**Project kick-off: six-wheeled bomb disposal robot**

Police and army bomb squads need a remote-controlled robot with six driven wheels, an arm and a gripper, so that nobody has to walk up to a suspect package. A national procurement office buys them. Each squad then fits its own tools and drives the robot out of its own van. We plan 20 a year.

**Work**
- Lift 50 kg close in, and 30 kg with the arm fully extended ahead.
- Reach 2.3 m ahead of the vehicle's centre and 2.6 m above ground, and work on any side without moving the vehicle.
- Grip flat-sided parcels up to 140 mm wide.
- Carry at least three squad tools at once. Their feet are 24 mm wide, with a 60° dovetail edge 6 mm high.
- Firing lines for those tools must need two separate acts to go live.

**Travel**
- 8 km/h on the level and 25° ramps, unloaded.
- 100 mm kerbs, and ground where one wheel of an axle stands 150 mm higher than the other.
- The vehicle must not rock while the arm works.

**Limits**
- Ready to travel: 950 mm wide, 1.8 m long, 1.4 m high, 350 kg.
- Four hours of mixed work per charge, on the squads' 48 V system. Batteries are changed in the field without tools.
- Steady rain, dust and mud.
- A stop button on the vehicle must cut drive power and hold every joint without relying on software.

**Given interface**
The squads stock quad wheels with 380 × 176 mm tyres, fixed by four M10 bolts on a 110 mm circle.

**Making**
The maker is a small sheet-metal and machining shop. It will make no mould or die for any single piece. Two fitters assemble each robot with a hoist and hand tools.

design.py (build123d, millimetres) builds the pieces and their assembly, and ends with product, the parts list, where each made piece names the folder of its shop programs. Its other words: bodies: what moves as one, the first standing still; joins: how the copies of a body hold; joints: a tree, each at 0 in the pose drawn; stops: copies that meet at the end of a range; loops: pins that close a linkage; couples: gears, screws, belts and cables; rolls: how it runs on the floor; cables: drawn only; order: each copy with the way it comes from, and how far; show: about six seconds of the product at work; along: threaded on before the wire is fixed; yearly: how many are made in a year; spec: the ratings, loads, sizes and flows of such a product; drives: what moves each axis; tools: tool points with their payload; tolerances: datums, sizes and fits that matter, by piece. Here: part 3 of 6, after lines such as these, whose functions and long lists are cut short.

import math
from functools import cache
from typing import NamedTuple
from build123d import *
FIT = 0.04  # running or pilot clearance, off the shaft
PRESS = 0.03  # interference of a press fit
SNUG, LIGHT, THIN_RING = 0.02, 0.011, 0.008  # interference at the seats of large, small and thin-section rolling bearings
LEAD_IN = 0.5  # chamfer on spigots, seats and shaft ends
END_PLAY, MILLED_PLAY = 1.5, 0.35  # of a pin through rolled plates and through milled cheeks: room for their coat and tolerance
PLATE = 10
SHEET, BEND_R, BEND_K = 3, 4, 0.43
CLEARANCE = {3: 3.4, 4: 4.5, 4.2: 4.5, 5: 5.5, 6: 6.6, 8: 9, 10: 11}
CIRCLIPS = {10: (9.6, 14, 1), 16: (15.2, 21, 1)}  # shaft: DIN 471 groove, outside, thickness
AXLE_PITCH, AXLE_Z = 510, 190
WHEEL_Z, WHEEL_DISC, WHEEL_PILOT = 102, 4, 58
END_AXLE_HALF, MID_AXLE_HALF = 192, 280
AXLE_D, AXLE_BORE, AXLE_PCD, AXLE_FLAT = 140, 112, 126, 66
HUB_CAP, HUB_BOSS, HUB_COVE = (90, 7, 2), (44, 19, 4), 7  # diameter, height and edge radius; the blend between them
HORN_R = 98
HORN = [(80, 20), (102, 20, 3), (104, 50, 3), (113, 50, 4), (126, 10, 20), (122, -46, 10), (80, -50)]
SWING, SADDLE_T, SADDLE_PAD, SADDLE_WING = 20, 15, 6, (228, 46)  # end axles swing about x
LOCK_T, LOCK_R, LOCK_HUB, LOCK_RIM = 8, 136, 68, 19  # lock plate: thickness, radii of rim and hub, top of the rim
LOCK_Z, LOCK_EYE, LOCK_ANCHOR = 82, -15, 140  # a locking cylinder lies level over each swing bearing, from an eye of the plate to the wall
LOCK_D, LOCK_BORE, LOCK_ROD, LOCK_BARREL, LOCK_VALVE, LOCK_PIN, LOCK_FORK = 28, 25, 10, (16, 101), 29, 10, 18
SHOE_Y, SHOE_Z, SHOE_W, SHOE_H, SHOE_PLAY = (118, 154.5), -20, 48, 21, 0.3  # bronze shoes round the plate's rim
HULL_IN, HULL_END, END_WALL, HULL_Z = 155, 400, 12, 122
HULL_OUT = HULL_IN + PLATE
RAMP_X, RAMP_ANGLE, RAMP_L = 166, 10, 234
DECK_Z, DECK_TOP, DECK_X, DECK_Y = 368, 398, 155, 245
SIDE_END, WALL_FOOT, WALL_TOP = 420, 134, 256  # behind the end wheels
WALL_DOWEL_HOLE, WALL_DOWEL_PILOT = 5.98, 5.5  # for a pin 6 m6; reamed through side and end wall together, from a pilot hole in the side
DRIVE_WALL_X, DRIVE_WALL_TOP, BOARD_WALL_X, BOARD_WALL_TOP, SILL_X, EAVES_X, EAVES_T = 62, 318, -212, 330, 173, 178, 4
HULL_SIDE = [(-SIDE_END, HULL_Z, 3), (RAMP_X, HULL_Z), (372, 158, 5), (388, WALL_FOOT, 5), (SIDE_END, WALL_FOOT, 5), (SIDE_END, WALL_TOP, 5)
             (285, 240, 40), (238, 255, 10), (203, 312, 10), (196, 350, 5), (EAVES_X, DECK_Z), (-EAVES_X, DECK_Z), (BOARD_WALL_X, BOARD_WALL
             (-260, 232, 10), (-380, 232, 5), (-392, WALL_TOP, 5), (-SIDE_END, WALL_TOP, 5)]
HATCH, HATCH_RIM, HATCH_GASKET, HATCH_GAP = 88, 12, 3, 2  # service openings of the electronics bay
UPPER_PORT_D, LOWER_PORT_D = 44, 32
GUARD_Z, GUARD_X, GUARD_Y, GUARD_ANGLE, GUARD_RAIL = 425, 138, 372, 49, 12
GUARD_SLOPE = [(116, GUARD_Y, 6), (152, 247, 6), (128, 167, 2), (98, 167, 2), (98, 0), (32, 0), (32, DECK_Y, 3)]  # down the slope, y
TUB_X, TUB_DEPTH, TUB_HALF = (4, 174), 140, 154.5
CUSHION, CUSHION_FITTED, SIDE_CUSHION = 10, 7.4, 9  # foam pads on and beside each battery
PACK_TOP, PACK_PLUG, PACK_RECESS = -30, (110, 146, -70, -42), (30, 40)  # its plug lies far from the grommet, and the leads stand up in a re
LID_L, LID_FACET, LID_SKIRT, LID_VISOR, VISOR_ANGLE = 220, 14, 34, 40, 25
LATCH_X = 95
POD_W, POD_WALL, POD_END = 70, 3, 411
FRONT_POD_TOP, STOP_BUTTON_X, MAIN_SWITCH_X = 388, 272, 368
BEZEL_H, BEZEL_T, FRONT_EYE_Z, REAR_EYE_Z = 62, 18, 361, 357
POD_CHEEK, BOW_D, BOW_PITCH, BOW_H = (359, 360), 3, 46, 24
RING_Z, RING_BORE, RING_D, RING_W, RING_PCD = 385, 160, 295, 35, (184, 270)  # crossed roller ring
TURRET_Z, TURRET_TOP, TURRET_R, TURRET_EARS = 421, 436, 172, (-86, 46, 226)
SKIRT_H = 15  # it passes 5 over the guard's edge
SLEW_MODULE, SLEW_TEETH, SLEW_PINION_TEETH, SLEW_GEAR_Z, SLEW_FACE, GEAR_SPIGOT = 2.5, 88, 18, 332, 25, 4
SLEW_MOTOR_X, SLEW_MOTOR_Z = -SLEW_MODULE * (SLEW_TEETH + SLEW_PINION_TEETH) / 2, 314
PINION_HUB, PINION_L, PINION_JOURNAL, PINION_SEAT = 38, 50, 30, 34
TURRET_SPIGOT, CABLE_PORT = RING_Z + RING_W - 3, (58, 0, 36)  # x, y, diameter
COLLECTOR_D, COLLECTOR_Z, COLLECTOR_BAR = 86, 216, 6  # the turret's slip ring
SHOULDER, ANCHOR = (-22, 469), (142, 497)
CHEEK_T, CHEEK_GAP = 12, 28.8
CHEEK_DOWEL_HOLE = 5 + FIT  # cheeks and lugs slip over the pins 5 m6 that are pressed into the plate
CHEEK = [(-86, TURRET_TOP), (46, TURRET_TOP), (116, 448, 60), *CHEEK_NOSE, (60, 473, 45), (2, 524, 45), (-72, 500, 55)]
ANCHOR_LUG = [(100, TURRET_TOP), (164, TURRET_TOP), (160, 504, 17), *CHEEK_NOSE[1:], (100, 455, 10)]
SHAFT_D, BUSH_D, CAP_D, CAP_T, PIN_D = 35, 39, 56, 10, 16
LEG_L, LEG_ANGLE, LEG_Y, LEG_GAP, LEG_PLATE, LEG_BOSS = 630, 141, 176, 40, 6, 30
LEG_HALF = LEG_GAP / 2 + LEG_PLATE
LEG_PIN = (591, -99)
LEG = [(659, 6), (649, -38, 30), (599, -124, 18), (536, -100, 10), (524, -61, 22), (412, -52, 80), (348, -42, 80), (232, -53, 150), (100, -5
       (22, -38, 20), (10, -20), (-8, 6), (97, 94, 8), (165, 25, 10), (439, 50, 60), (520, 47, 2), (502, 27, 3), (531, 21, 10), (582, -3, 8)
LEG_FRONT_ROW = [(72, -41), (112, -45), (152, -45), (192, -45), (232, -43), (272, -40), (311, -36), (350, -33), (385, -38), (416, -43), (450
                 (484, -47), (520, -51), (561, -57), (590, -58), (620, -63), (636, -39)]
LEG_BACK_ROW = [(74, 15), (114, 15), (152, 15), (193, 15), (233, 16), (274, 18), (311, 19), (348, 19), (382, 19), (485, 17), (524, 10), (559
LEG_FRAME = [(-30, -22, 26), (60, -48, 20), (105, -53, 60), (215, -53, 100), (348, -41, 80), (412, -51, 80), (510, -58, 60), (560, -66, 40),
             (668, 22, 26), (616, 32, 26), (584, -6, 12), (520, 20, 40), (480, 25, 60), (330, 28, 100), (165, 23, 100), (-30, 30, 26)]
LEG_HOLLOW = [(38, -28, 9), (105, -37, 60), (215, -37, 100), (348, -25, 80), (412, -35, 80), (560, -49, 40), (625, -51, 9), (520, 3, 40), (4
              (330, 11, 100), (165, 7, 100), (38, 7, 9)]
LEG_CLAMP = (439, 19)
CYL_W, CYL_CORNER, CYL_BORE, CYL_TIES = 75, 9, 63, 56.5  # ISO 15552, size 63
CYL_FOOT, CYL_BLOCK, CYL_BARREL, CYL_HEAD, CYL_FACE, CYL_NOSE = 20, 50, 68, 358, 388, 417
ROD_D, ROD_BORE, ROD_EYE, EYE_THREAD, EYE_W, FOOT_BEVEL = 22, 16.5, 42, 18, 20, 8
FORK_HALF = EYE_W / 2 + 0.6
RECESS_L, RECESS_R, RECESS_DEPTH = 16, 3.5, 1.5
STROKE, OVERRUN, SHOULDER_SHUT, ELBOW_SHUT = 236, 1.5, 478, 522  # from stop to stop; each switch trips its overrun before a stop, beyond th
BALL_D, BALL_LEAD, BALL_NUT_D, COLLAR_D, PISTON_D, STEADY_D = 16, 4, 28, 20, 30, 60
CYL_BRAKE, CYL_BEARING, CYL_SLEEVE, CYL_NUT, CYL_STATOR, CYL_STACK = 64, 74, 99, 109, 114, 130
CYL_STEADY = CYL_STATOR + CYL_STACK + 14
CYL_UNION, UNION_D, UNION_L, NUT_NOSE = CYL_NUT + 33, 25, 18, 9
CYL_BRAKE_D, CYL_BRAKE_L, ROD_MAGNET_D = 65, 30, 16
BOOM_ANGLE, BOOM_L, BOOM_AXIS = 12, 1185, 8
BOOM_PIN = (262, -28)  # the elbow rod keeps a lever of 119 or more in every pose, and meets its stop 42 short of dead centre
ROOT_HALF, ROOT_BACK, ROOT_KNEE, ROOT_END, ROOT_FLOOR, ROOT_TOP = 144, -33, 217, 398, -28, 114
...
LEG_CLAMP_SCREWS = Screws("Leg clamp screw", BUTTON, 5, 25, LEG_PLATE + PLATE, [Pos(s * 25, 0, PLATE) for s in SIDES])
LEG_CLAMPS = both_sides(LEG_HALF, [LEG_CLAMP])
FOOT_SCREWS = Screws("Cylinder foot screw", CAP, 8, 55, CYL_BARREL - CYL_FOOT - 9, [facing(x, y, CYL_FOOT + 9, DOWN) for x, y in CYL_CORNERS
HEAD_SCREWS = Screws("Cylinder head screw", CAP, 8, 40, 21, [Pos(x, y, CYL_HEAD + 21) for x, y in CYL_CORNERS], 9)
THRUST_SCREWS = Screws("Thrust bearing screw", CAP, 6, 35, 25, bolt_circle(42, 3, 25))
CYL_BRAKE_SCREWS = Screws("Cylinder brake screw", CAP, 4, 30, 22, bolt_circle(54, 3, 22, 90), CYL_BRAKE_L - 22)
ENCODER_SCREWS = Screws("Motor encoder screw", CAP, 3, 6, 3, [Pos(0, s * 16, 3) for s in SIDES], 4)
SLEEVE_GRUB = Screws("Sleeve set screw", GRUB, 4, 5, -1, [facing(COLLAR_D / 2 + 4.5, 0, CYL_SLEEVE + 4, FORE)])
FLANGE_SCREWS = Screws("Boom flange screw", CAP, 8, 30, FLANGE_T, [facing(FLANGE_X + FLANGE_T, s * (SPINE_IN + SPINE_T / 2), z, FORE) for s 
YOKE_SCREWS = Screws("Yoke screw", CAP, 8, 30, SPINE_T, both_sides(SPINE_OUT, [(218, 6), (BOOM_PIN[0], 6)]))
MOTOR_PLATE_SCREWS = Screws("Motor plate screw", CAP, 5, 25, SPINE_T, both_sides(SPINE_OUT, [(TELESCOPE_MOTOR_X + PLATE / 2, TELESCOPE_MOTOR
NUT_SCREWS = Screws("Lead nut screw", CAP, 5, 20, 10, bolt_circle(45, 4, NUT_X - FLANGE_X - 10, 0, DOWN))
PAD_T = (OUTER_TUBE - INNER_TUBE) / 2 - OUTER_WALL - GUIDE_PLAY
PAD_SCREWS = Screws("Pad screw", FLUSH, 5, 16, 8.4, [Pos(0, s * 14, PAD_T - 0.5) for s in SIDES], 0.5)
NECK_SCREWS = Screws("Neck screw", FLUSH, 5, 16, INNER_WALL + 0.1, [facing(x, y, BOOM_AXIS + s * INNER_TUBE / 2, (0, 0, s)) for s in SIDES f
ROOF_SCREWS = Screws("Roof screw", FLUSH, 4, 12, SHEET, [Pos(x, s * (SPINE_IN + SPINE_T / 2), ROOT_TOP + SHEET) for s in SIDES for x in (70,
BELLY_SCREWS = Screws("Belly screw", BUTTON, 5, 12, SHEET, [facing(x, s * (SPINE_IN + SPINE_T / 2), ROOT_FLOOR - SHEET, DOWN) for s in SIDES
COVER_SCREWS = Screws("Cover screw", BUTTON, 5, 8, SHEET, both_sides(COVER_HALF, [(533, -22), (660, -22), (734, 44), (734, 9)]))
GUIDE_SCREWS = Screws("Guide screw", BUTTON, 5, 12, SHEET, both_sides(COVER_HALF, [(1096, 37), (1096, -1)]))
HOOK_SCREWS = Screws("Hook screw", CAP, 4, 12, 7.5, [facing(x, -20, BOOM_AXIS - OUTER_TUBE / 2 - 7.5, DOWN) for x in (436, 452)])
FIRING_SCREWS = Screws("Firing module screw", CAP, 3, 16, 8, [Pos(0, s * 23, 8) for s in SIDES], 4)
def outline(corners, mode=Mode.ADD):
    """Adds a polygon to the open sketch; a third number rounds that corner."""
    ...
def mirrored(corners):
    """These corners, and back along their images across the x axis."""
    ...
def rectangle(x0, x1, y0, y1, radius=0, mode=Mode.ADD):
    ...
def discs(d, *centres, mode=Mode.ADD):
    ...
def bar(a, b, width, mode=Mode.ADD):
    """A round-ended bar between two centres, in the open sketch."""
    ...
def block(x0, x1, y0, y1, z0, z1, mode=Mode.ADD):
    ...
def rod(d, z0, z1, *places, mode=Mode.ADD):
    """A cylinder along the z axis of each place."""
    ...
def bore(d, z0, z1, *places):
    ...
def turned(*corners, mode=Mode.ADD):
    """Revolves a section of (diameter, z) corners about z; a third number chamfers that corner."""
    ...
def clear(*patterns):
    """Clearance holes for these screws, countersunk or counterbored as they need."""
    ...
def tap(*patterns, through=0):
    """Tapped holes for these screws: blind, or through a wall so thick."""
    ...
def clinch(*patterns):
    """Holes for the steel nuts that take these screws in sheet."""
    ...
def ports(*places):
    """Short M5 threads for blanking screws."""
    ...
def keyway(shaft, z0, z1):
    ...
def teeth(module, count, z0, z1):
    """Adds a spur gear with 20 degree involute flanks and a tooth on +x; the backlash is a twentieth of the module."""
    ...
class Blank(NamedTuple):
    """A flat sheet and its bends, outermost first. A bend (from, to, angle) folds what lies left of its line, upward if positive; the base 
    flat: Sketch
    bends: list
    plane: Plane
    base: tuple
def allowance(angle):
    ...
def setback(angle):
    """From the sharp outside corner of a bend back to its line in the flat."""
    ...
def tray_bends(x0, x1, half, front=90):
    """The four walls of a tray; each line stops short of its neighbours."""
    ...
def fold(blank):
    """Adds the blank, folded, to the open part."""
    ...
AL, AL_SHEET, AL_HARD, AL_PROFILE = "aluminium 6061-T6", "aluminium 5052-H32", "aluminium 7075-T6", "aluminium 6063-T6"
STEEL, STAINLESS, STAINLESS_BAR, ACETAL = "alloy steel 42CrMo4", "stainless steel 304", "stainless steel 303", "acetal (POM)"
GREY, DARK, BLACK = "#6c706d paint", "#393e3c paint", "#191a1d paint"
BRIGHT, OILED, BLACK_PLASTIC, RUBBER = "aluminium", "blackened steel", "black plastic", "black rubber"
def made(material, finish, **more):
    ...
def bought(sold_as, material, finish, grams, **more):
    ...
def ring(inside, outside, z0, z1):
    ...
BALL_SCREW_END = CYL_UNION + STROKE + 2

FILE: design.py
@made(AL, BRIGHT)
def make_hub_cap():
    face, pilot = WHEEL_Z + WHEEL_DISC / 2, WHEEL_PILOT + 0.2
    with BuildPart() as p:
        for d, height, edge in (HUB_CAP, HUB_BOSS):
            rod(d, face, face + height)
            fillet(p.edges().sort_by(Axis.Z)[-1], edge)
        fillet(p.edges().filter_by(GeomType.CIRCLE).filter_by_position(Axis.Z, face + HUB_CAP[1], face + HUB_CAP[1] + 1).sort_by(SortBy.RADIUS)[0], HUB_COVE)
        turned((0, face), (pilot + 2 * LEAD_IN, face), (pilot, face + LEAD_IN), (pilot, face + 3), (6.6, face + 3), (6.6, face + 12), (11, face + 12),
               (11, face + HUB_BOSS[1]), (0, face + HUB_BOSS[1]), mode=CUT)
    return p.part


@made(AL, DARK)
def make_axle_stub():
    with BuildPart() as p:
        turned((AXLE_BORE, HULL_OUT - MID_AXLE_HALF, LEAD_IN), (AXLE_D, HULL_OUT - MID_AXLE_HALF, LEAD_IN), (AXLE_D, PLATE, LEAD_IN), (AXLE_BORE, PLATE, 1))
        tap(MID_CARRIER_SCREWS, STUB_SCREWS)
    return p.part


@made(AL, GREY)
def make_axle_tube():
    with BuildPart() as p:
        with BuildSketch(side(END_AXLE_HALF)):
            Circle(AXLE_D / 2)
            Circle(AXLE_BORE / 2, mode=CUT)
        extrude(amount=2 * END_AXLE_HALF)
        block(-AXLE_D, -AXLE_FLAT, -SADDLE_WING[0] / 2 - 2, SADDLE_WING[0] / 2 + 2, -40, 40, CUT)
        bore(36, -16, 1, facing(-AXLE_FLAT, 0, 0, AFT))  # cable way
        tap(CARRIER_SCREWS.at(*END_DRIVES))
        tap(SADDLE_SCREWS, through=13)
    return p.part


@made(AL, DARK)
def make_axle_horn():
    with BuildPart() as p:
        with BuildSketch(side(PLATE / 2)):
            Circle(HORN_R)
            outline(HORN)
            Circle(AXLE_BORE / 2 + 0.3, mode=CUT)
            discs(16, *[(84 * cos(a), 84 * sin(a)) for a in (48, 76, 104, 132)], mode=CUT)
        extrude(amount=PLATE)
        clear(CARRIER_SCREWS.at(facing(0, -PLATE / 2, 0, LEFT)))
    return p.part


@made(AL, DARK)
def make_axle_saddle():
    face = -AXLE_FLAT - SADDLE_T
    with BuildPart() as p:
        with BuildSketch(across(face)) as plan:
            Circle(64)
            RectangleRounded(*SADDLE_WING, 3)
            fillet(plan.vertices().sort_by_distance((0, 0, 0))[:4], 10)
        extrude(amount=SADDLE_T)
        with BuildSketch(across(face)):
            add(plan.sketch_local)
            Circle(66, mode=CUT)
        extrude(amount=-SADDLE_PAD)
        for d, depth in ((120 + FIT, 2), (90, 3), (36, SADDLE_T)):
            bore(d, 0, depth, facing(face, 0, 0, FORE))
        clear(SADDLE_SCREWS)
        tap(SWING_OUTER_SCREWS.at(SWING_AXIS), through=SADDLE_T)
    return p.part

@made(STEEL, "zinc steel")
def make_lock_plate():  # its eye works the locking cylinder, and its rim runs in the shoes
    with BuildPart() as p:
        with BuildSketch(across(-AXLE_FLAT - SADDLE_GRIP)) as plan:
            outline([(-LOCK_R - 1, -AXLE_D / 2), (LOCK_R + 1, -AXLE_D / 2), (LOCK_R + 1, LOCK_RIM), (LOCK_EYE + 13, 62), (LOCK_EYE + 10, LOCK_Z + 19, 11), (-LOCK_R - 1, LOCK_RIM)])
            Circle(LOCK_HUB)
            fillet([v for v in plan.vertices() if abs(math.hypot(v.X, v.Y) - LOCK_HUB) < 0.01], 3)
            Circle(LOCK_R, mode=Mode.INTERSECT)
            Circle(60.5, mode=CUT)
            discs(LOCK_PIN + 2, (LOCK_EYE, LOCK_Z), mode=CUT)
        extrude(amount=LOCK_T)
        clear(SADDLE_SCREWS)
    return p.part


@made("phosphor bronze", "bronze")
def make_swing_shoe():  # the pair takes a kerb's blow past the bearing into the hull's sides: 3.3 kN m at 9.3 km/h, 19 kN and 25 MPa on a shoe
    with BuildPart() as p:
        block(*SHOE_Y, -SHOE_W / 2, SHOE_W / 2, 0, SHOE_H)
        block(0, LOCK_R + 1, -SHOE_W, SHOE_W, *[LOCK_MIDDLE + s * (LOCK_T / 2 + SHOE_PLAY) for s in SIDES], CUT)
        tap(SHOE_SCREWS, through=SHOE_H)
    return p.part


LOCKING_CYLINDER = ("self-contained hydraulic locking cylinder 25/10, stroke 56, holds 12 kN both ways, with end buffers, compensator "
                    "and a monitored seat valve 24 V 15 W that is shut without current, IP67")
LOCK_L = LOCK_ANCHOR - LOCK_EYE
LOCK_TRAVEL = [(Vector(LOCK_EYE, LOCK_Z).rotate(Axis.Z, s * SWING) - LOCK_STUD.position).length - LOCK_L for s in SIDES]
LOCK_PISTON = (50, 60)


def lock_valve(end):
    """The valve lies beside the barrel: inboard under the front lid, on top behind the rear tub."""
    return Rot({"front": 0, "rear": -90}[end], 0, 0) * Pos(0, 0, -LOCK_VALVE)


def axle_lock(end):
    """Its oil holds the axle at any angle, and its valve opens under load."""
    start, nose = LOCK_BARREL
    with BuildPart() as p:
        with BuildSketch():
            bar((0, 0), (start + 5, 0), PIN_D + 10)
            Circle(PIN_D / 2, mode=CUT)
        extrude(amount=LOCK_T / 2, both=True)
        rod(LOCK_D, start, nose, ROLL_AXIS)
        rod(LOCK_D - 2, start + 10, nose, lock_valve(end) * ROLL_AXIS)
        with Locations(*[lock_valve(end) * Pos(x, 0, 0) for x in (start + 20, nose - 10)]):
            Box(14, 14, LOCK_VALVE, align=ON_BASE)
        bore(LOCK_BORE, *[x + travel for x, travel in zip(LOCK_PISTON, LOCK_TRAVEL)], ROLL_AXIS)
        bore(LOCK_ROD, LOCK_PISTON[0], nose, ROLL_AXIS)
    return p.part


@bought(LOCKING_CYLINDER, "steel", "black paint", 560)
def make_front_axle_lock():
    return axle_lock("front")


@bought(LOCKING_CYLINDER, "steel", "black paint", 560)
def make_rear_axle_lock():
    return axle_lock("rear")


@bought(LOCKING_CYLINDER, "hardened steel", "chrome", 130)
def make_axle_lock_rod():
    with BuildPart() as p:
        with BuildSketch():
            outline(mirrored([(LOCK_L - 24, 6), (LOCK_L - 2, 9.5)]))
            discs(2 * LOCK_PIN, (LOCK_L, 0))
            discs(LOCK_PIN, (LOCK_L, 0), mode=CUT)
        extrude(amount=LOCK_FORK / 2, both=True)
        block(LOCK_L - 19, LOCK_L + 19, -19, 19, -LOCK_T / 2 - 0.5, LOCK_T / 2 + 0.5, CUT)
        rod(LOCK_ROD - FIT, LOCK_PISTON[0], LOCK_L - 22, ROLL_AXIS)
        rod(LOCK_BORE - FIT, *LOCK_PISTON, ROLL_AXIS)
    return p.part


@made(STEEL, "zinc steel")
def make_lock_pin():
    return clevis_pin(LOCK_FORK + MILLED_PLAY, LOCK_PIN, (15, 2.5))


LOCK_THREAD = thread(PIN_D, 1.5, -END_WALL, -2.5, True)
STUD_D, STUD_FLATS, STUD_COLLAR = 26, 22, LOCK_MIDDLE - LOCK_T / 2 - 0.2


def lock_stud_section():
    """Thread, collar, and a journal with the groove for a circlip DIN 471."""
    relief, (groove, _, clip) = LOCK_THREAD["to"][2], CIRCLIPS[PIN_D]
    d, start = PIN_D - FIT, LOCK_MIDDLE + LOCK_T / 2 + 0.2
    return [(0, -END_WALL), (PIN_D, -END_WALL, 1), (PIN_D, relief), (PIN_D - 2.2, relief), (PIN_D - 2.2, 0), (STUD_D, 0), (STUD_D, STUD_COLLAR), (d, STUD_COLLAR),
            (d, start), (groove, start), (groove, start + clip + 0.1), (d, start + clip + 0.1), (d, start + 3.5, 0.8), (0, start + 3.5)]


@made(STEEL, "zinc steel", threads=[LOCK_THREAD])
def make_lock_stud():
    with BuildPart() as p:
        turned(*lock_stud_section())
        Box(2 * STUD_FLATS, STUD_FLATS, 4 * END_WALL, mode=Mode.INTERSECT)
    return p.part


@made(AL_HARD, BRIGHT)
def make_swing_spigot():
    with BuildPart() as p:
        turned((44, -4, LEAD_IN), (49.4, -4, LEAD_IN), (49.4, 0), (78, 0), (78, 4), (55 - FIT, 4), (55 - FIT, 14, LEAD_IN), (44, 14, LEAD_IN))
        clear(SWING_INNER_SCREWS._replace(sunk=0))
    return p.part


# ---------------------------------------------------------------- hull

# Floor, sides, board wall, bay roof, bulkhead and deck shut in the electronics bay; their seams are bedded in polyurethane sealant

def hatchway(*places):
    with BuildSketch(*map(Plane, places), mode=Mode.PRIVATE) as opening:
        RectangleRounded(HATCH, HATCH, 12)
    extrude(opening.sketch, -PLATE, mode=CUT)
    tap(HATCH_SCREWS.at(*places), through=PLATE)


@made(AL_SHEET, DARK)
def make_hatch_cover():  # one on each flank beside the fuses, two in the bulkhead before the drives' plugs
    with BuildPart() as p:
        with BuildSketch(level(HATCH_GAP)):
            RectangleRounded(HATCH + 2 * HATCH_RIM, HATCH + 2 * HATCH_RIM, 8)
        extrude(amount=SHEET)
        clear(HATCH_SCREWS)
    return p.part


@made("foam", RUBBER)
def make_hatch_gasket():  # closed-cell EPDM
    with BuildPart() as p:
        with BuildSketch():
            RectangleRounded(HATCH + 2 * HATCH_RIM, HATCH + 2 * HATCH_RIM, 8)
            RectangleRounded(HATCH, HATCH, 12, mode=CUT)
        extrude(amount=HATCH_GASKET)
        clear(HATCH_SCREWS)
    return p.part


@made(AL, DARK)
def make_hull_side():
    with BuildPart() as p:
        with BuildSketch(side(-HULL_IN)):
            outline(HULL_SIDE)
            discs(AXLE_BORE, (0, AXLE_Z), mode=CUT)
        extrude(amount=PLATE)
        hatchway(SIDE_HATCHES[0])
        clear(HULL_SCREWS, BAY_ROOF_SCREWS, END_WALL_SCREWS.at(*ENDS.values()), STUB_SCREWS.at(MID_DRIVES[0]), TUB_SCREWS.at(*BOXES.values()))
        bore(WALL_DOWEL_HOLE, -PLATE, 0, *[turn * at for turn in ENDS.values() for at in WALL_DOWELS])
        tap(DECK_SCREWS)
        tap(UNIT_SCREWS.at(COMBINER), FUSE_SCREWS.at(FUSE_BOXES[0]), through=PLATE)
    return p.part


@made(AL, DARK)
def make_hull_floor():
    with BuildPart() as p:
        block(-HULL_END, RAMP_X, -HULL_IN, HULL_IN, HULL_Z, HULL_Z + PLATE)
        bore(12, HULL_Z, HULL_Z + PLATE, *[Pos(BOARD_WALL_X - 12, s * 130, 0) for s in SIDES])  # drain the rear battery's well
        tap(HULL_SCREWS)
        tap(UNIT_SCREWS.at(COMPUTER, CONVERTER), CONTACTOR_SCREWS.at(CONTACTOR), through=PLATE)
    return p.part


@made(AL, DARK)
def make_hull_ramp():
    with BuildPart() as p:
        block(0, RAMP_L, -HULL_IN, HULL_IN, 0, PLATE)
        tap(HULL_SCREWS.seen_from(RAMP))
    return p.part


@made(AL, DARK)
def make_hull_sill():
    with BuildPart() as p:
        with BuildSketch(across(SILL_X)):
            rectangle(-HULL_IN, HULL_IN, 137, 209)
            rectangle(-62, 62, 147, 174, 10, CUT)
        extrude(amount=PLATE)
        tap(HULL_SCREWS)
    return p.part


@made(AL, BRIGHT)
def make_drive_wall():  # carries and cools the servo drives
    with BuildPart() as p:
        with BuildSketch(across(DRIVE_WALL_X)):
            rectangle(-HULL_IN, HULL_IN, HULL_Z + PLATE, DRIVE_WALL_TOP)
            rectangle(-50, 50, 142, 200, 12, CUT)
        extrude(amount=PLATE)
        tap(HULL_SCREWS)
        tap(TETHER_SCREW)
        tap(BOARD_STUDS.at(STOP_BOARD), through=PLATE)
        clear(SERVO_SCREWS.at(*HULL_SERVOS.values(), RELAY_SEAT))
    return p.part


def lead_ports(end):
    bore(UPPER_PORT_D, -PLATE, 0, UPPER_PORTS[end])
    bore(LOWER_PORT_D, -PLATE, 0, LOWER_PORTS[end])


@made(AL, DARK)
def make_board_wall():
    with BuildPart() as p:
        block(BOARD_WALL_X, BOARD_WALL_X + PLATE, -HULL_IN, HULL_IN, HULL_Z + PLATE, BOARD_WALL_TOP)
        lead_ports("rear")
        tap(HULL_SCREWS)
        tap(BOARD_STUDS.at(*POWER_BOARDS), through=PLATE)
    return p.part


@made(AL, DARK)
def make_bulkhead():
    with BuildPart() as p:
        block(RAMP_X - PLATE, RAMP_X, -HULL_IN, HULL_IN, HULL_Z + PLATE, DECK_Z)
        lead_ports("front")
        hatchway(*FRONT_HATCHES)
        tap(HULL_SCREWS)
    return p.part


BAY_ROOF = [(BOARD_WALL_X, BOARD_WALL_TOP), (BOARD_WALL_X + 13.4, BOARD_WALL_TOP), (13.4 - EAVES_X, DECK_Z), (-EAVES_X, DECK_Z)]


@made(AL_PROFILE, DARK)
def make_bay_roof():  # a bevelled strip from the board wall up to the deck
    with BuildPart() as p:
        with BuildSketch(side(HULL_IN)):
            outline(BAY_ROOF)
        extrude(amount=2 * HULL_IN)
        tap(BAY_ROOF_SCREWS)
    return p.part


def end_wall(corner_z):
    """An ear on its left carries the axle lock."""
    pivot, ear_y, ear_z = END_AXLES["front"] * SWING_AXIS, LOCK_ANCHOR - 14, AXLE_Z + LOCK_Z + 14
    with BuildPart() as p:
        with BuildSketch(across(HULL_END)):
            outline([(-HULL_IN, WALL_TOP), (-HULL_IN, corner_z), (-50, HULL_Z), (50, HULL_Z), (HULL_IN, corner_z),
                     (HULL_IN, ear_z, 14), (ear_y, ear_z, 14), (ear_y, WALL_TOP, 4), (20, WALL_TOP - 7)])
            discs(50, (0, AXLE_Z), mode=CUT)
        extrude(amount=END_WALL)
        tap(END_WALL_SCREWS)
        bore(WALL_DOWEL_HOLE, -26, 0, *WALL_DOWELS)
        bore(PIN_D, -END_WALL, 0, pivot * LOCK_STUD)  # M16 x 1.5
        clear(SWING_INNER_SCREWS.at(pivot), SHOE_SCREWS.at(*SHOES).at(pivot))
    return p.part


@made(AL, DARK)
def make_front_wall():
    return end_wall(WALL_FOOT)


@made(AL, DARK)
def make_rear_wall():
    return end_wall(HULL_Z)


@made(AL, BLACK)
def make_deck():
    with BuildPart() as p:
        block(-DECK_X, DECK_X, -DECK_Y, DECK_Y, DECK_Z, DECK_TOP)
        block(-EAVES_X, EAVES_X, -DECK_Y, DECK_Y, DECK_Z, DECK_Z + EAVES_T)  # reaches under the guard
        bore(RING_D + 0.2, RING_Z, DECK_TOP)
        bore(242, RING_Z - 2, DECK_TOP)
        bore(210, DECK_Z, DECK_TOP)
        bore(PINION_SEAT, DECK_Z, DECK_Z + 13, Pos(SLEW_MOTOR_X, 0, 0))
        with BuildSketch(level(DECK_Z)):  # lightening pockets
            for s in SIDES:
                rectangle(-DECK_X + 10, DECK_X - 10, s * (HULL_OUT + 6), s * (DECK_Y - 22), 12)
        extrude(amount=22, mode=CUT)
        clear(DECK_SCREWS)
        tap(RING_SCREWS.at(Pos(0, 0, RING_Z)), through=RING_Z - DECK_Z)
        tap(GUARD_RAIL_SCREWS, SLEW_BRACKET_SCREWS.at(SLEW_MOTOR))
    return p.part


@made(AL, DARK)
def make_guard_rail():
    top = GUARD_Z - SHEET
    with BuildPart() as p:
        with BuildSketch(side(-DECK_Y)):
            outline([(-172, 376), (172, 376), (GUARD_X - 3, top), (3 - GUARD_X, top)])
        extrude(amount=GUARD_RAIL)
        clear(GUARD_RAIL_SCREWS)
        tap(GUARD_SCREWS)
    return p.part


def guard_blank():
    """The left half; two are welded together."""
    line = GUARD_X - setback(GUARD_ANGLE)
    wing = [(line - setback(GUARD_ANGLE) + c[0], *c[1:]) for c in GUARD_SLOPE]
    with BuildSketch() as flat:
        outline(wing + [(-c[0], *c[1:]) for c in reversed(wing)])
    return Blank(flat.sketch, [((s * line, s * 400), (s * line, -s * 400), -GUARD_ANGLE) for s in SIDES], level(GUARD_Z - SHEET), (0, 300))


@made(AL_SHEET, "#565b59 paint")
def make_guard():
    with BuildPart() as p:
        fold(guard_blank())
        clear(GUARD_SCREWS)
    return p.part


def circuit_board(*pegs):
    with BuildPart() as p:
        with BuildSketch():
            Rectangle(BOARD_W, BOARD_H)
            discs(3.2, *BOARD_HOLES, mode=CUT)
            for peg in pegs:  # of the fuse holders
                discs(2.4, peg, mode=CUT)
        extrude(amount=BOARD_T)
    return p.part


@made("FR4", "green")
def make_power_board():
    return circuit_board(*[(x, FUSE_Y) for x, _ in BRANCH_PLUGS])


@made("FR4", "green")
def make_stop_board():
    return circuit_board()


# ---------------------------------------------------------------- battery boxes

LID_HALF = TUB_HALF + SHEET + 1.2
GASKET_T, GASKET_FITTED = 6, 3.8
TUB_RIM = -SHEET - GASKET_FITTED


def battery_tub_blank():
    back = setback(90)
    x0, x1, half = TUB_X[0] + back, TUB_X[1] - back, TUB_HALF - back
    wall, flank, relief = TUB_DEPTH + TUB_RIM - back, TUB_DEPTH - LID_FACET - 4 - back, allowance(90) / 2 + 1
    with BuildSketch() as flat:
        outline(mirrored([(x0 - wall, half - 14), (x0 - wall + 10, half - relief), (x0 + relief, half - relief), (x0 + relief, half + flank, 2),
                          (x1 - relief, half + flank, 2), (x1 - relief, half - relief), (x1 + wall - 10, half - relief), (x1 + wall, half - 14)]))
        rectangle(x0 - wall - 10, x0 - wall + 30, -36, 36, 6, CUT)  # cable way
        for s in SIDES:
            rectangle(LATCH_X - 14, LATCH_X + 14, s * (half + flank - 12), s * (half + flank + 5), 3, CUT)  # passes the catch's nuts
    return Blank(flat.sketch, tray_bends(x0, x1, half), level(-TUB_DEPTH), (LATCH_X, 0))


@made(AL_SHEET, GREY)
def make_battery_tub():
    with BuildPart() as p:
        fold(battery_tub_blank())
        clinch(TUB_SCREWS, LATCH_SCREWS.at(*LATCHES))
    return p.part


@bought("lithium-ion battery 48 V 20 Ah in a sealed case, with protection circuit, thermistor and 100 A fuse", "ABS", "#20408a plastic", 7500)
def make_battery():
    half = TUB_HALF - SHEET - SIDE_CUSHION
    with BuildPart() as p:
        block(TUB_X[0] + 5, TUB_X[1] - 5, -half, half, SHEET - TUB_DEPTH, PACK_TOP)
        chamfer(p.edges().group_by(Axis.Z)[0], 4)
        block(0, PACK_RECESS[0], -PACK_RECESS[1], PACK_RECESS[1], -TUB_DEPTH, 0, CUT)
        block(*PACK_PLUG, PACK_TOP, PACK_TOP + 17)  # keyed plug
        for s in SIDES:  # grips
            block(45, 150, s * 80, s * 105, -31, -SHEET - CUSHION_FITTED)
            block(55, 140, s * 80, s * 105, -36, -16, CUT)
    return p.part


@bought("self-adhesive EPDM foam pad 40 x 40 x 10", "foam", RUBBER, 2)
def make_battery_pad():
    with BuildPart() as p:
        Box(40, 40, CUSHION, align=ON_BASE)
    return p.part


def battery_lid_blank():
    back = setback(45)
    first = LID_HALF - LID_FACET - back
    second = first + LID_FACET * math.sqrt(2) - 2 * back
    edge, visor = second + LID_SKIRT - LID_FACET - back, first - 6
    with BuildSketch() as flat:
        outline(mirrored([(0, edge, 2), (LID_L - 6, edge, 4), (LID_L - 6, visor), (LID_L + 17, visor, 10), (LID_L + LID_VISOR, 76, 10)]))
    bends = [((LID_L, visor + 1), (LID_L, -visor - 1), -VISOR_ANGLE)]
    for y in (second, first):
        bends += [((-1, y), (LID_L, y), -45), ((LID_L, -y), (-1, -y), -45)]
    return Blank(flat.sketch, bends, level(-SHEET), (20, 0))


@made(AL_SHEET, GREY)
def make_battery_lid():
    with BuildPart() as p:
        fold(battery_lid_blank())
        clear(HANDLE_SCREWS.at(*HANDLES), POD_SCREWS)
        clinch(CATCH_SCREWS.at(*LATCHES))
        bore(16, -SHEET, 0, *LID_SOCKETS.values(), LID_VENT)  # M16 x 1
    return p.part


@bought("self-adhesive EPDM foam strip 10 x 6, cut to 240", "foam", RUBBER, 2)
def make_lid_gasket():  # cushions the lid on an end wall; the box sheds rain but isn't sealed
    with BuildPart() as p:
        Box(10, 240, GASKET_T, align=ON_BASE)
    return p.part


def camera_pod(end, roof):
    """A hood on the lid of that box, drawn in the box's frame. roof is its top line, in the hull's x (unsigned) and z."""
    hull = BOXES[end].inverse() * ENDS[end]
    bezel = BOXES[end].inverse() * BEZELS[end]
    start = roof[0][0]
    with BuildPart() as p:
        with BuildSketch(Plane(hull * side(POD_W / 2).location)):
            outline([(start, 280), *roof, (POD_END, 280)])
        extrude(amount=POD_W)
        with BuildSketch(Plane(hull * side(POD_W / 2 - POD_WALL).location)):
            outline([(start + POD_WALL, 270), *[(min(max(c[0], start + POD_WALL), POD_END - 12), c[1] - POD_WALL) for c in roof], (POD_END - 12, 270)])
        extrude(amount=POD_W - 2 * POD_WALL, mode=CUT)
        with Locations(*[at * Pos(0, 0, -SHEET) for at in POD_SCREWS.places]):
            Box(12, 12, 15, align=HANGING)
        split(bisect_by=Plane.XY)
        tap(POD_SCREWS, BEZEL_SCREWS.at(bezel))
        bore(31, -14, 1, bezel)
        if end == "front":
            with BuildSketch(*[Plane(hull * side(y).location) for y in (POD_W / 2 + 1, -POD_W / 2)]):
                rectangle(POD_CHEEK[0], POD_END, POD_CHEEK[1], FRONT_POD_TOP)
            extrude(amount=1)
            bore(16.2, -5, 1, hull * STOP_SEAT)
            bore(19.3, -5, 1, hull * SWITCH_SEAT)
        else:
            bore(16.2, -5, 1, BOXES[end].inverse() * CHARGING_SEAT)
    return p.part


@made("PA12", "#8a8d8b plastic")
def make_front_pod():
    return camera_pod("front", [(237, FRONT_POD_TOP, 3), (POD_END, FRONT_POD_TOP)])


@made("PA12", "#2c2f2e plastic")
def make_rear_pod():
    return camera_pod("rear", [(250, 415, 3), (365, 402, 40), (POD_END, 384)])


@made(AL, BRIGHT)
def make_camera_bezel():
    with BuildPart() as p:
        with BuildSketch():
            RectangleRounded(POD_W + 2, BEZEL_H, 10)
            Circle(15, mode=CUT)  # M30 x 1.5
        extrude(amount=BEZEL_T)
        clear(BEZEL_SCREWS)
        bore(BOW_D, -9, 0, *[at * Pos(0, s * BOW_PITCH / 2) for at in CAMERA_GUARDS for s in SIDES])
    return p.part


# ---------------------------------------------------------------- turret

def turret_gear_blank(spigot=RING_BORE - FIT):
    """The turned section; z = 0 lies against the slewing ring."""
    low, tip = SLEW_GEAR_Z - RING_Z, SLEW_MODULE * (SLEW_TEETH + 2)
    return [(150, low, 1), (tip, low), (tip, low + SLEW_FACE), (206, low + SLEW_FACE), (206, 0, LEAD_IN), (spigot, 0), (spigot, GEAR_SPIGOT, LEAD_IN), (150, GEAR_SPIGOT, 1)]


@made(STEEL, OILED)
def make_turret_gear():
    with BuildPart() as p:
        teeth(SLEW_MODULE, SLEW_TEETH, SLEW_GEAR_Z - RING_Z, 5)
        turned(*turret_gear_blank(), mode=Mode.INTERSECT)
        clear(SLEW_GEAR_SCREWS)
        tap(COLLECTOR_BAR_SCREWS.seen_from(Pos(0, 0, RING_Z)))
    return p.part


def turret_pinion_blank():
    """Teeth, hub, and a journal that runs in the deck."""
    tip = SLEW_MODULE * (SLEW_PINION_TEETH + 2)
    return [(19, 0), (tip, 0), (tip, SLEW_FACE + 3), (36, SLEW_FACE + 3), (36, PINION_HUB, LEAD_IN), (PINION_JOURNAL - FIT, PINION_HUB), (PINION_JOURNAL - FIT, PINION_L, 1), (19, PINION_L)]


@made(STEEL, OILED)
def make_turret_pinion():
    with BuildPart() as p:
        teeth(SLEW_MODULE, SLEW_PINION_TEETH, 0, PINION_L)
        turned(*turret_pinion_blank(), mode=Mode.INTERSECT)
        keyway(19, 0, PINION_L)
        tap(PINION_GRUB, through=12)
    return p.part


@made(AL, BRIGHT)
def make_motor_bridge():  # hangs the turret's gearmotor under the deck
    with BuildPart() as p:
        with BuildSketch():
            outline(mirrored([(-44, 30, 15), (-20, 96, 5), (2, 96, 5), (36, 30, 15)]))
            Circle(25, mode=CUT)
        extrude(amount=14)
        with BuildSketch():
            for s in SIDES:
                rectangle(-19, 1, s * 58, s * 95, 4)
        extrude(amount=DECK_Z - SLEW_MOTOR_Z)
        clear(SLEW_MOTOR_SCREWS, SLEW_BRACKET_SCREWS)
    return p.part


COLLECTOR = "slip ring 86 mm with spring tether, 8 x 30 A, 12 x 5 A, CAN and two Ethernet channels"
COLLECTOR_TOP = SLEW_GEAR_Z - COLLECTOR_BAR


@bought(COLLECTOR, "aluminium", BLACK, 850)
def make_turret_slip_ring():
    with BuildPart() as p:
        turned((0, COLLECTOR_Z), (COLLECTOR_D, COLLECTOR_Z, 2), (COLLECTOR_D, DRIVE_WALL_TOP + 1), (0, DRIVE_WALL_TOP + 1))
        block(0, DRIVE_WALL_X + PLATE, -8, 8, DRIVE_WALL_TOP, DRIVE_WALL_TOP + 1)
        bore(COLLECTOR_D - 7.9, COLLECTOR_Z + 10, COLLECTOR_TOP)
        clear(TETHER_SCREW)
    return p.part


@bought(COLLECTOR, "aluminium", BRIGHT, 650, threads=COLLECTOR_SCREWS.threads())
def make_turret_slip_ring_rotor():
    with BuildPart() as p:
        rod(COLLECTOR_D - 8, COLLECTOR_Z + 10.1, COLLECTOR_TOP)
        tap(COLLECTOR_SCREWS)
    return p.part


@made(AL, BRIGHT)
def make_slip_ring_carrier():  # hangs the slip ring under the turret gear
    with BuildPart() as p:
        with BuildSketch(level(COLLECTOR_TOP)):
            outline(mirrored([(-42, 24, 20), (-17, 91, 4), (17, 91, 4), (42, 24, 20)]))
            Circle(27, mode=CUT)
        extrude(amount=COLLECTOR_BAR)
        clear(COLLECTOR_BAR_SCREWS, COLLECTOR_SCREWS)
    return p.part


CHEEK_PLACES, LUG_PLACES = ([Pos(0, y, 0) for y in ys] for ys in (CHEEK_YS, LUG_YS))
EAR_PLUGS = [Pos(SHOULDER[0] + a * 37, b * (TURRET_EARS[2] - 4.5), TURRET_TOP) for a in SIDES for b in SIDES]
TURRET_DOWELS = [at * dowel for places, dowels in ((CHEEK_PLACES, CHEEK_DOWELS), (LUG_PLACES, LUG_DOWELS)) for at in places for dowel in dowels]

@made(AL_HARD, DARK)
def make_turret_plate():
    with BuildPart() as p:
        with BuildSketch(level(TURRET_Z)) as plan:
            Circle(TURRET_R)
            rectangle(*TURRET_EARS[:2], -TURRET_EARS[2], TURRET_EARS[2], 6)
            fillet([v for v in plan.vertices() if 100 < abs(v.Y) < TURRET_R], 12)
        extrude(amount=TURRET_TOP - TURRET_Z)
        rod(206, RING_Z + RING_W, TURRET_Z)
        rod(RING_BORE - 0.2, TURRET_SPIGOT, TURRET_Z)
        bore(CABLE_PORT[2], RING_Z, TURRET_TOP, Pos(*CABLE_PORT[:2]))
        clear(TURRET_SCREWS.at(Pos(0, 0, RING_Z)), CHEEK_SCREWS.at(*CHEEK_PLACES), LUG_SCREWS.at(*LUG_PLACES), SKIRT_SCREWS, TURRET_SERVO_SCREWS)
        bore(5 - PRESS, TURRET_Z - TURRET_TOP, 0, *TURRET_DOWELS)
        tap(CAMERA_SCREWS.at(TURRET_CAMERA), through=TURRET_TOP - TURRET_Z)
        ports(*EAR_PLUGS)
    return p.part


@made(ACETAL, BLACK_PLASTIC)
def make_turret_skirt():
    with BuildPart() as p:
        turned(*ring(310, 342, TURRET_Z - SKIRT_H, TURRET_Z))
        tap(SKIRT_SCREWS, through=SKIRT_H)
    return p.part


def cheek(*tapped):
    """Carries the shoulder shaft and a cylinder's foot."""
    with BuildPart() as p:
        with BuildSketch(side(CHEEK_T / 2)):
            outline(CHEEK)
            discs(BUSH_D, SHOULDER, mode=CUT)
            discs(PIN_D, ANCHOR, mode=CUT)
        extrude(amount=CHEEK_T)
        tap(CHEEK_SCREWS)
        bore(CHEEK_DOWEL_HOLE, 0, 8, *CHEEK_DOWELS)
        tap(*tapped, through=CHEEK_T)
    return p.part


@made(AL_HARD, "#4a4e4b paint")
def make_turret_cheek():
    return cheek()


@made(AL_HARD, "#4a4e4b paint")
def make_encoder_cheek():
    return cheek(READER_SCREWS.at(facing(SHOULDER[0], CHEEK_T / 2, SHOULDER[1], LEFT)))


@made(AL_HARD, BLACK)
def make_anchor_lug():
    with BuildPart() as p:
        with BuildSketch(side(CHEEK_T / 2)):
            outline(ANCHOR_LUG)
            discs(PIN_D, ANCHOR, mode=CUT)
        extrude(amount=CHEEK_T)
        tap(LUG_SCREWS)
        bore(CHEEK_DOWEL_HOLE, 0, 8, *LUG_DOWELS)
    return p.part


# ---------------------------------------------------------------- lower arm

SHOULDER_SHAFT_HALF, ELBOW_SHAFT_HALF = LEG_Y + CHEEK_GAP + CHEEK_T + 0.3, LEG_Y + LEG_HALF + 0.4
LEG_AXES = [(0, 0), (LEG_L, 0)]
LEG_PORTS = [Pos(54, 0, 28), Pos(541, 0, 14) * Rot(0, 20, 0)]  # the trunk cable's way in and out


@made(AL, "#343a38 paint")
def make_leg_plate():
    with BuildPart() as p:
        with BuildSketch(side(LEG_PLATE / 2)):
            outline(LEG)
            discs(2 * LEG_BOSS + 2, *LEG_AXES)
            discs(SHAFT_D + 0.5, *LEG_AXES, mode=CUT)
            discs(22, LEG_PIN, mode=CUT)
            discs(CLEARANCE[5], *LEG_FRONT_ROW, *LEG_BACK_ROW, *[(LEG_CLAMP[0] + at.position.X, LEG_CLAMP[1]) for at in LEG_CLAMP_SCREWS.places], mode=CUT)
        extrude(amount=LEG_PLATE)
    return p.part


@made(AL, GREY)
def make_leg_frame():
    with BuildPart() as p:
        with BuildSketch(side(LEG_GAP / 2)):
            outline(LEG_FRAME)
            outline(LEG_HOLLOW, CUT)
            discs(SHAFT_D, *LEG_AXES, mode=CUT)
        extrude(amount=LEG_GAP)
        tap(LEG_SCREWS, LEG_CLAMP_SCREWS.at(*LEG_CLAMPS), SHOULDER_GRUB, ELBOW_GRUB)
        bore(20, -30, 6, *LEG_PORTS)
    return p.part


@made(STAINLESS_BAR, "stainless steel")
def make_leg_pin_bush():  # holds a rod end in the middle of its leg
    reach = LEG_GAP / 2 - FORK_HALF
    with BuildPart() as p:
        turned((PIN_D, -LEG_PLATE, LEAD_IN), (22 + PRESS, -LEG_PLATE, LEAD_IN), (22 + PRESS, 0), (26, 0), (26, reach, 3), (PIN_D, reach, LEAD_IN))
    return p.part


@made(AL, BRIGHT)
def make_leg_clamp():
    with BuildPart() as p:
        with BuildSketch():
            SlotOverall(70, 22)
            Circle(3, mode=CUT)
        extrude(amount=PLATE)
        clear(LEG_CLAMP_SCREWS)
    return p.part


def pivot_shaft(half):
    with BuildPart() as p:
        turned((0, -half), (SHAFT_D - FIT, -half, 1), (SHAFT_D - FIT, half, 1), (0, half))
        for s in SIDES:
            block(-SHAFT_D, SHAFT_D, SHAFT_FLAT, SHAFT_D, s * LEG_Y - 8, s * LEG_Y + 8, CUT)
        tap(SHAFT_CAP_SCREW.at(Pos(0, 0, half), FLIP * Pos(0, 0, half)))
    return p.part


@made(STAINLESS_BAR, "stainless steel")
def make_shoulder_shaft():
    return pivot_shaft(SHOULDER_SHAFT_HALF)


@made(STAINLESS_BAR, "stainless steel")
def make_elbow_shaft():
    return pivot_shaft(ELBOW_SHAFT_HALF)


@made(STAINLESS_BAR, "stainless steel")
def make_shaft_cap():
    with BuildPart() as p:
        turned((0, 0), (CAP_D, 0, LEAD_IN), (CAP_D, CAP_T, 2), (0, CAP_T))
        clear(SHAFT_CAP_SCREW)
    return p.part


def pin_section(grip, size=PIN_D, head=(26, 4), play=FIT):
    """The head bears on z = 0; the groove takes a circlip DIN 471."""
    d, (groove, _, clip) = size - play, CIRCLIPS[size]
    start, end = -grip - 0.1, -grip - 0.2 - clip
    return [(0, head[1]), (*head, 1), (head[0], 0), (d, 0), (d, start), (groove, start), (groove, end), (d, end), (d, end - 2.3, size / 20), (0, end - 2.3)]


def clevis_pin(*sizes):
    with BuildPart() as p:
        turned(*pin_section(*sizes))
    return p.part


@made(STEEL, "#b39458 zinc")
def make_anchor_pin():
    return clevis_pin(2 * (CHEEK_GAP + CHEEK_T) + MILLED_PLAY)


@made(STEEL, "#b39458 zinc")
def make_leg_pin():
    with BuildPart() as p:
        turned(*pin_section(2 * LEG_HALF + END_PLAY))
        bore(6, -6, 4)  # M6, to draw it out by
    return p.part


@made(STEEL, "#b39458 zinc")
def make_boom_pin():
    return clevis_pin(2 * SPINE_OUT + END_PLAY)


# ---------------------------------------------------------------- electric cylinders

CYL_PORT = facing(10, CYL_W / 2, 37, LEFT)
CYL_SWITCH = facing(0, CYL_W / 2, CYL_UNION + STROKE - OVERRUN, LEFT)  # senses the ball nut 1.5 away, but not the slim union that passes 3 away
ROD_MARK = BALL_SCREW_END + 1  # a magnet in the rod's bore, which reaches the second switch as the cylinder shuts
CYL_SHUT_SWITCH = facing(-11, CYL_W / 2, ROD_MARK + 1.5 + OVERRUN, LEFT)
CYL_ENCODER = Pos(0, 0, 26)
FOOT_PLUGS, HEAD_PLUGS = ([facing(-17, -CYL_W / 2, z, RIGHT) for z in zs] for zs in ((26, 38), (377,)))
FOOT_HALF, STATOR_END, STEADY_FLANGE = CHEEK_GAP - 0.4, CYL_STATOR + 6 + CYL_STACK, CYL_HEAD - 10


def cap_recesses(z):
    """Two flutes in the upper and in the lower face of a cap, and a panel in its outer side: place and width."""
    return [*[(facing(a * CYL_W / 2, b * 14, z, (a, 0, 0)), 8) for a in SIDES for b in SIDES], (facing(3, -CYL_W / 2, z, RIGHT), 22)]


FOOT_RECESSES, HEAD_RECESSES = cap_recesses(38), cap_recesses(370)


def recess(recesses):
    for at, width in recesses:
        with BuildSketch(Plane(at), mode=Mode.PRIVATE) as hollow:
            RectangleRounded(width, RECESS_L, RECESS_R)
        extrude(hollow.sketch, -RECESS_DEPTH, mode=CUT)


def lead_way(z0, z1):
    """A channel from the cylinder's socket to the motor's leads"""
    with BuildSketch(level(z0), mode=Mode.PRIVATE) as way:
        bar(*[(r * cos(60), r * sin(60)) for r in (28, 33.5)], 9)
    extrude(way.sketch, z1 - z0, mode=CUT)


def cylinder_bore():  # stator and rotor steady each stop on a shoulder
    mouth = CYL_BORE + 2 * LEAD_IN
    return [(mouth, CYL_BARREL), (CYL_BORE, CYL_BARREL + LEAD_IN), (CYL_BORE, STATOR_END), (STEADY_D, STATOR_END), (STEADY_D, STEADY_FLANGE),
            (CYL_BORE, STEADY_FLANGE), (CYL_BORE, CYL_HEAD - LEAD_IN), (mouth, CYL_HEAD)]


@made(AL_PROFILE, "#e4e7ea anodised aluminium")
def make_cylinder_barrel():
    with BuildPart() as p:
        with BuildSketch(level(CYL_BARREL)):
            RectangleRounded(CYL_W, CYL_W, CYL_CORNER)
            with PolarLocations(CYL_W / 2, 4):
                with Locations((0, -17), (0, 17)):
                    RectangleRounded(5, 7, 1.5, mode=CUT)
        extrude(amount=CYL_HEAD - CYL_BARREL)
        turned((0, CYL_BARREL), *cylinder_bore(), (0, CYL_HEAD), mode=CUT)
        tap(FOOT_SCREWS, HEAD_SCREWS)
    return p.part


@made(AL_HARD, "#b9bcc2 anodised aluminium")
def make_cylinder_foot():
    with BuildPart() as p:
        with BuildSketch(level(CYL_FOOT)):
            RectangleRounded(CYL_W, CYL_W, CYL_CORNER)
        extrude(amount=CYL_BLOCK - CYL_FOOT)
        block(-16, 16, -FOOT_HALF, FOOT_HALF, -16, CYL_FOOT)
        chamfer(p.edges().group_by(Axis.Z)[0].filter_by(Axis.Y), FOOT_BEVEL)
        bore(60, CYL_ENCODER.position.Z, CYL_BLOCK)
        bore(CYL_BRAKE_D + 1, CYL_BRAKE - CYL_BRAKE_L - 1, CYL_BLOCK)
        lead_way(CYL_BRAKE - CYL_BRAKE_L - 1, CYL_BLOCK)
        bore(18, -FOOT_HALF, FOOT_HALF, PITCH_AXIS)
        bore(20, -10, 0, CYL_PORT)  # M20 x 1
        ports(*FOOT_PLUGS)
        recess(FOOT_RECESSES)
        clear(FOOT_SCREWS)
        tap(ENCODER_SCREWS.at(CYL_ENCODER))
    return p.part


@made(AL_HARD, "#b9bcc2 anodised aluminium")
def make_cylinder_bearing_block():
    with BuildPart() as p:
        with BuildSketch(level(CYL_BLOCK)):
            RectangleRounded(CYL_W, CYL_W, CYL_CORNER)
        extrude(amount=CYL_BARREL - CYL_BLOCK)
        rod(CYL_BORE - 0.2, CYL_BARREL, CYL_BEARING)
        bore(CYL_BRAKE_D + 1, CYL_BLOCK, CYL_BRAKE)
        bore(28, CYL_BLOCK, CYL_BEARING)
        clear(FOOT_SCREWS)
        tap(THRUST_SCREWS.at(Pos(0, 0, CYL_BEARING)), through=CYL_BEARING - CYL_BRAKE)
        tap(CYL_BRAKE_SCREWS.at(Pos(0, 0, CYL_BRAKE) * FLIP), through=CYL_BEARING - CYL_BRAKE)
        lead_way(CYL_BLOCK, CYL_BEARING)
    return p.part


@made(AL_HARD, "#b9bcc2 anodised aluminium")
def make_cylinder_head():
    with BuildPart() as p:
        with BuildSketch(level(CYL_HEAD)):
            RectangleRounded(CYL_W, CYL_W, CYL_CORNER)
        extrude(amount=CYL_FACE - CYL_HEAD)
        rod(CYL_BORE - 0.2, CYL_HEAD - 4, CYL_HEAD)
        rod(42, CYL_FACE, CYL_NOSE)
        bore(PISTON_D, CYL_HEAD - 4, CYL_UNION + STROKE)
        bore(UNION_D + 1, CYL_HEAD, CYL_UNION + UNION_L + STROKE + 1)
        bore(25, CYL_HEAD, CYL_NOSE)
        bore(30, CYL_NOSE - 5, CYL_NOSE)
        clear(HEAD_SCREWS)
        bore(8, -26, 0, CYL_SWITCH)  # M8 x 1
        bore(4.2, -24, 0, CYL_SHUT_SWITCH)
        ports(*HEAD_PLUGS)
        recess(HEAD_RECESSES)
    return p.part


@made(STEEL, OILED)
def make_rotor_sleeve():  # guides the ball nut over the first two thirds of the stroke
    end = CYL_STEADY + 7
    with BuildPart() as p:
        turned((COLLAR_D, CYL_SLEEVE), (24, CYL_SLEEVE), (24, CYL_SLEEVE + 1), (30, CYL_SLEEVE + 1), (30, CYL_SLEEVE + 7), (39, CYL_SLEEVE + 7, LEAD_IN), (39, CYL_STATOR + 6),
               (35 - FIT, CYL_STATOR + 6), (35 - FIT, end, LEAD_IN), (PISTON_D, end, LEAD_IN), (PISTON_D, CYL_NUT), (COLLAR_D, CYL_NUT))
        tap(SLEEVE_GRUB)
    return p.part


@made(AL, BRIGHT)
def make_rotor_steady():  # carries the rotor's far bearing and guides the ball nut from there on; the head clamps its flange
    end = CYL_HEAD - 4
    with BuildPart() as p:
        turned((47 - LIGHT, CYL_STEADY, LEAD_IN), (STEADY_D - 0.1, CYL_STEADY, 1), (STEADY_D - 0.1, STEADY_FLANGE), (CYL_BORE - 0.2, STEADY_FLANGE), (CYL_BORE - 0.2, end, LEAD_IN),
               (PISTON_D, end, LEAD_IN), (PISTON_D, CYL_STEADY + 8, 1), (44, CYL_STEADY + 8), (44, CYL_STEADY + 7), (47 - LIGHT, CYL_STEADY + 7))
    return p.part


@made(STEEL, OILED, threads=[thread(22, 1.5, CYL_UNION, CYL_UNION + UNION_L)])
def make_rod_union():  # joins ball nut and rod, M22 x 1.5
    with BuildPart() as p:
        turned((22, CYL_UNION), (UNION_D, CYL_UNION, LEAD_IN), (UNION_D, CYL_UNION + UNION_L, LEAD_IN), (22, CYL_UNION + UNION_L))
    return p.part


ROD_START = CYL_UNION + NUT_NOSE
ROD_THREAD = thread(22, 1.5, ROD_START, CYL_UNION + UNION_L, True)
ROD_TAP = 30  # M18 x 1.5


def push_rod(shut):
    end, relief = shut - ROD_EYE, ROD_THREAD["to"][2]
    with BuildPart() as p:
        turned((ROD_BORE, ROD_START), (ROD_D, ROD_START, 1), (ROD_D, relief), (ROD_D - 2.2, relief), (ROD_D - 2.2, relief + 3), (ROD_D - FIT, relief + 3), (ROD_D - FIT, end, 1),
               (EYE_THREAD, end), (EYE_THREAD, end - ROD_TAP), (ROD_BORE, end - ROD_TAP))
    return p.part


@made(STAINLESS, "polished stainless steel", threads=[ROD_THREAD])
def make_shoulder_rod():
    return push_rod(SHOULDER_SHUT)


@made(STAINLESS, "polished stainless steel", threads=[ROD_THREAD])
def make_elbow_rod():
    return push_rod(ELBOW_SHUT)


# ---------------------------------------------------------------- boom

@made(AL, BLACK)
def make_root_spine():
    with BuildPart() as p:
        with BuildSketch(side(-SPINE_IN)):
            outline([(-30, ROOT_FLOOR, 20), (FLANGE_X, ROOT_FLOOR), (FLANGE_X, ROOT_TOP), (45, ROOT_TOP, 20), (-30, 30, 30)])
            discs(40, BOOM_PIN)
            rectangle(172, 266, 36, 92, 12, CUT)
            discs(BUSH_D, (0, 0), mode=CUT)
            discs(PIN_D, BOOM_PIN, mode=CUT)
        extrude(amount=SPINE_T)
        clear(YOKE_SCREWS, MOTOR_PLATE_SCREWS, ROOT_SERVO_SCREWS.at(ROOT_SERVO))
        tap(FLANGE_SCREWS, ROOF_SCREWS, BELLY_SCREWS)
        tap(READER_SCREWS.at(ELBOW_ENCODER), FIRING_SCREWS.at(ROOT_FIRING), through=SPINE_T)
    return p.part


@made(AL, "#191a1d anodised aluminium")
def make_elbow_spacer():
    start, end = SPINE_OUT + 2.5, LEG_Y - LEG_HALF  # 0.5 clear of the bush's flange, for the coats
    with BuildPart() as p:
        turned((SHAFT_D + 1, start, LEAD_IN), (44, start, LEAD_IN), (44, end, LEAD_IN), (SHAFT_D + 1, end, LEAD_IN))
    return p.part


@made(AL_HARD, "black anodised aluminium")
def make_rod_yoke():
    x, z = BOOM_PIN
    with BuildPart() as p:
        block(205, x + 20, -SPINE_IN, SPINE_IN, z + 22, 20)
        for s in SIDES:
            block(x - 20, x + 20, s * FORK_HALF, s * SPINE_IN, z - 18, z + 22)
        bore(PIN_D, -SPINE_IN, SPINE_IN, link(BOOM_PIN, 0) * PITCH_AXIS)
        tap(YOKE_SCREWS)
    return p.part


@made(AL, BLACK)
def make_boom_flange():
    with BuildPart() as p:
        with BuildSketch(across(FLANGE_X)):
            half = [(58, -49, 6), (80, ROOT_FLOOR, 6), (80, ROOT_TOP - 1, 4)]
            outline(half + [(-c[0], *c[1:]) for c in reversed(half)])
            discs(26, (0, BOOM_AXIS), mode=CUT)
            discs(22, (-36, 88), mode=CUT)
        extrude(amount=FLANGE_T)
        clear(FLANGE_SCREWS)
        tap(THRUST_SCREWS.at(LEAD_SCREW * FLIP), through=FLANGE_T)
        bore(12.1, 0, CONDUIT_L, CONDUIT)
    return p.part


GREASE_PLUGS = both_sides(COVER_HALF, [(798, 1)])


@made(AL, BLACK)
def make_outer_tube():
    with BuildPart() as p:
        with BuildSketch(across(FLANGE_X + FLANGE_T)):
            with Locations((0, BOOM_AXIS)):
                RectangleRounded(OUTER_TUBE, OUTER_TUBE, 8)
                RectangleRounded(OUTER_TUBE - 2 * OUTER_WALL, OUTER_TUBE - 2 * OUTER_WALL, 8 - OUTER_WALL, mode=CUT)
        extrude(amount=OUTER_END - FLANGE_X - FLANGE_T)
        tap(COVER_SCREWS, GUIDE_SCREWS, HOOK_SCREWS, through=OUTER_WALL + 1)
        bore(12, -SHEET - OUTER_WALL - 1, 0, *GREASE_PLUGS)  # M12 x 1
    return p.part


@bought("brass screw plug M12 x 1 with slotted head", "brass", "brass", 18, threads=[thread(12, 1, 0, -8, True)])
def make_grease_plug():
    with BuildPart() as p:
        turned((0, -8), (12, -8, 0.5), (12, 0), (27, 0), (27, 4, 1), (0, 4))
        block(-1, 1, -14, 14, 2.5, 4, CUT)
    return p.part


@made(AL, "black anodised aluminium")
def make_inner_tube():
    with BuildPart() as p:
        with BuildSketch(across(INNER_X[0])):
            with Locations((0, BOOM_AXIS)):
                RectangleRounded(INNER_TUBE, INNER_TUBE, 6)
                RectangleRounded(INNER_TUBE - 2 * INNER_WALL, INNER_TUBE - 2 * INNER_WALL, 6 - INNER_WALL, mode=CUT)
        extrude(amount=INNER_X[1] - INNER_X[0])
        clear(PAD_SCREWS.at(*TUBE_FACES), NECK_SCREWS)
    return p.part


@made(AL, BRIGHT)
def make_nut_block():
    face = NUT_X - FLANGE_X
    with BuildPart() as p:
        with BuildSketch(level(face)):
            RectangleRounded(INNER_TUBE, INNER_TUBE, 6)
        extrude(amount=INNER_X[0] - NUT_X)
        with BuildSketch(level(face)):
            RectangleRounded(PLUG_W, PLUG_W, 4)
        extrude(amount=33)
        bore(32, face, face + 33)
        bore(SCREW_GUARD_D + 0.1, SCREW_GUARD_X[0] - FLANGE_X, face + 33)
        bore(13, 0, CONDUIT_L, LEAD_SCREW.inverse() * CONDUIT)
        tap(NUT_SCREWS, PAD_SCREWS.at(*TUBE_FACES).seen_from(LEAD_SCREW))
    return p.part


@made(AL, BRIGHT)
def make_cable_conduit():  # leads the wrist cable past the gears and the open length of the lead screw
    with BuildPart() as p:
        turned(*ring(10, 12, 0, CONDUIT_L))
    return p.part


@made(AL, BRIGHT)
def make_screw_guard():  # shuts in the lead screw ahead of its nut, and carries the coils of the wrist cable
    with BuildPart() as p:
        turned(*ring(SCREW_GUARD_D - 3, SCREW_GUARD_D, *[x - FLANGE_X for x in SCREW_GUARD_X]))
    return p.part


@made(ACETAL, "white plastic")
def make_slide_pad():  # each set is milled to suit its pair of tubes
    with BuildPart() as p:
        with BuildSketch():
            RectangleRounded(GUIDE_L, 64, 4)
        extrude(amount=PAD_T)
        clear(PAD_SCREWS)
    return p.part
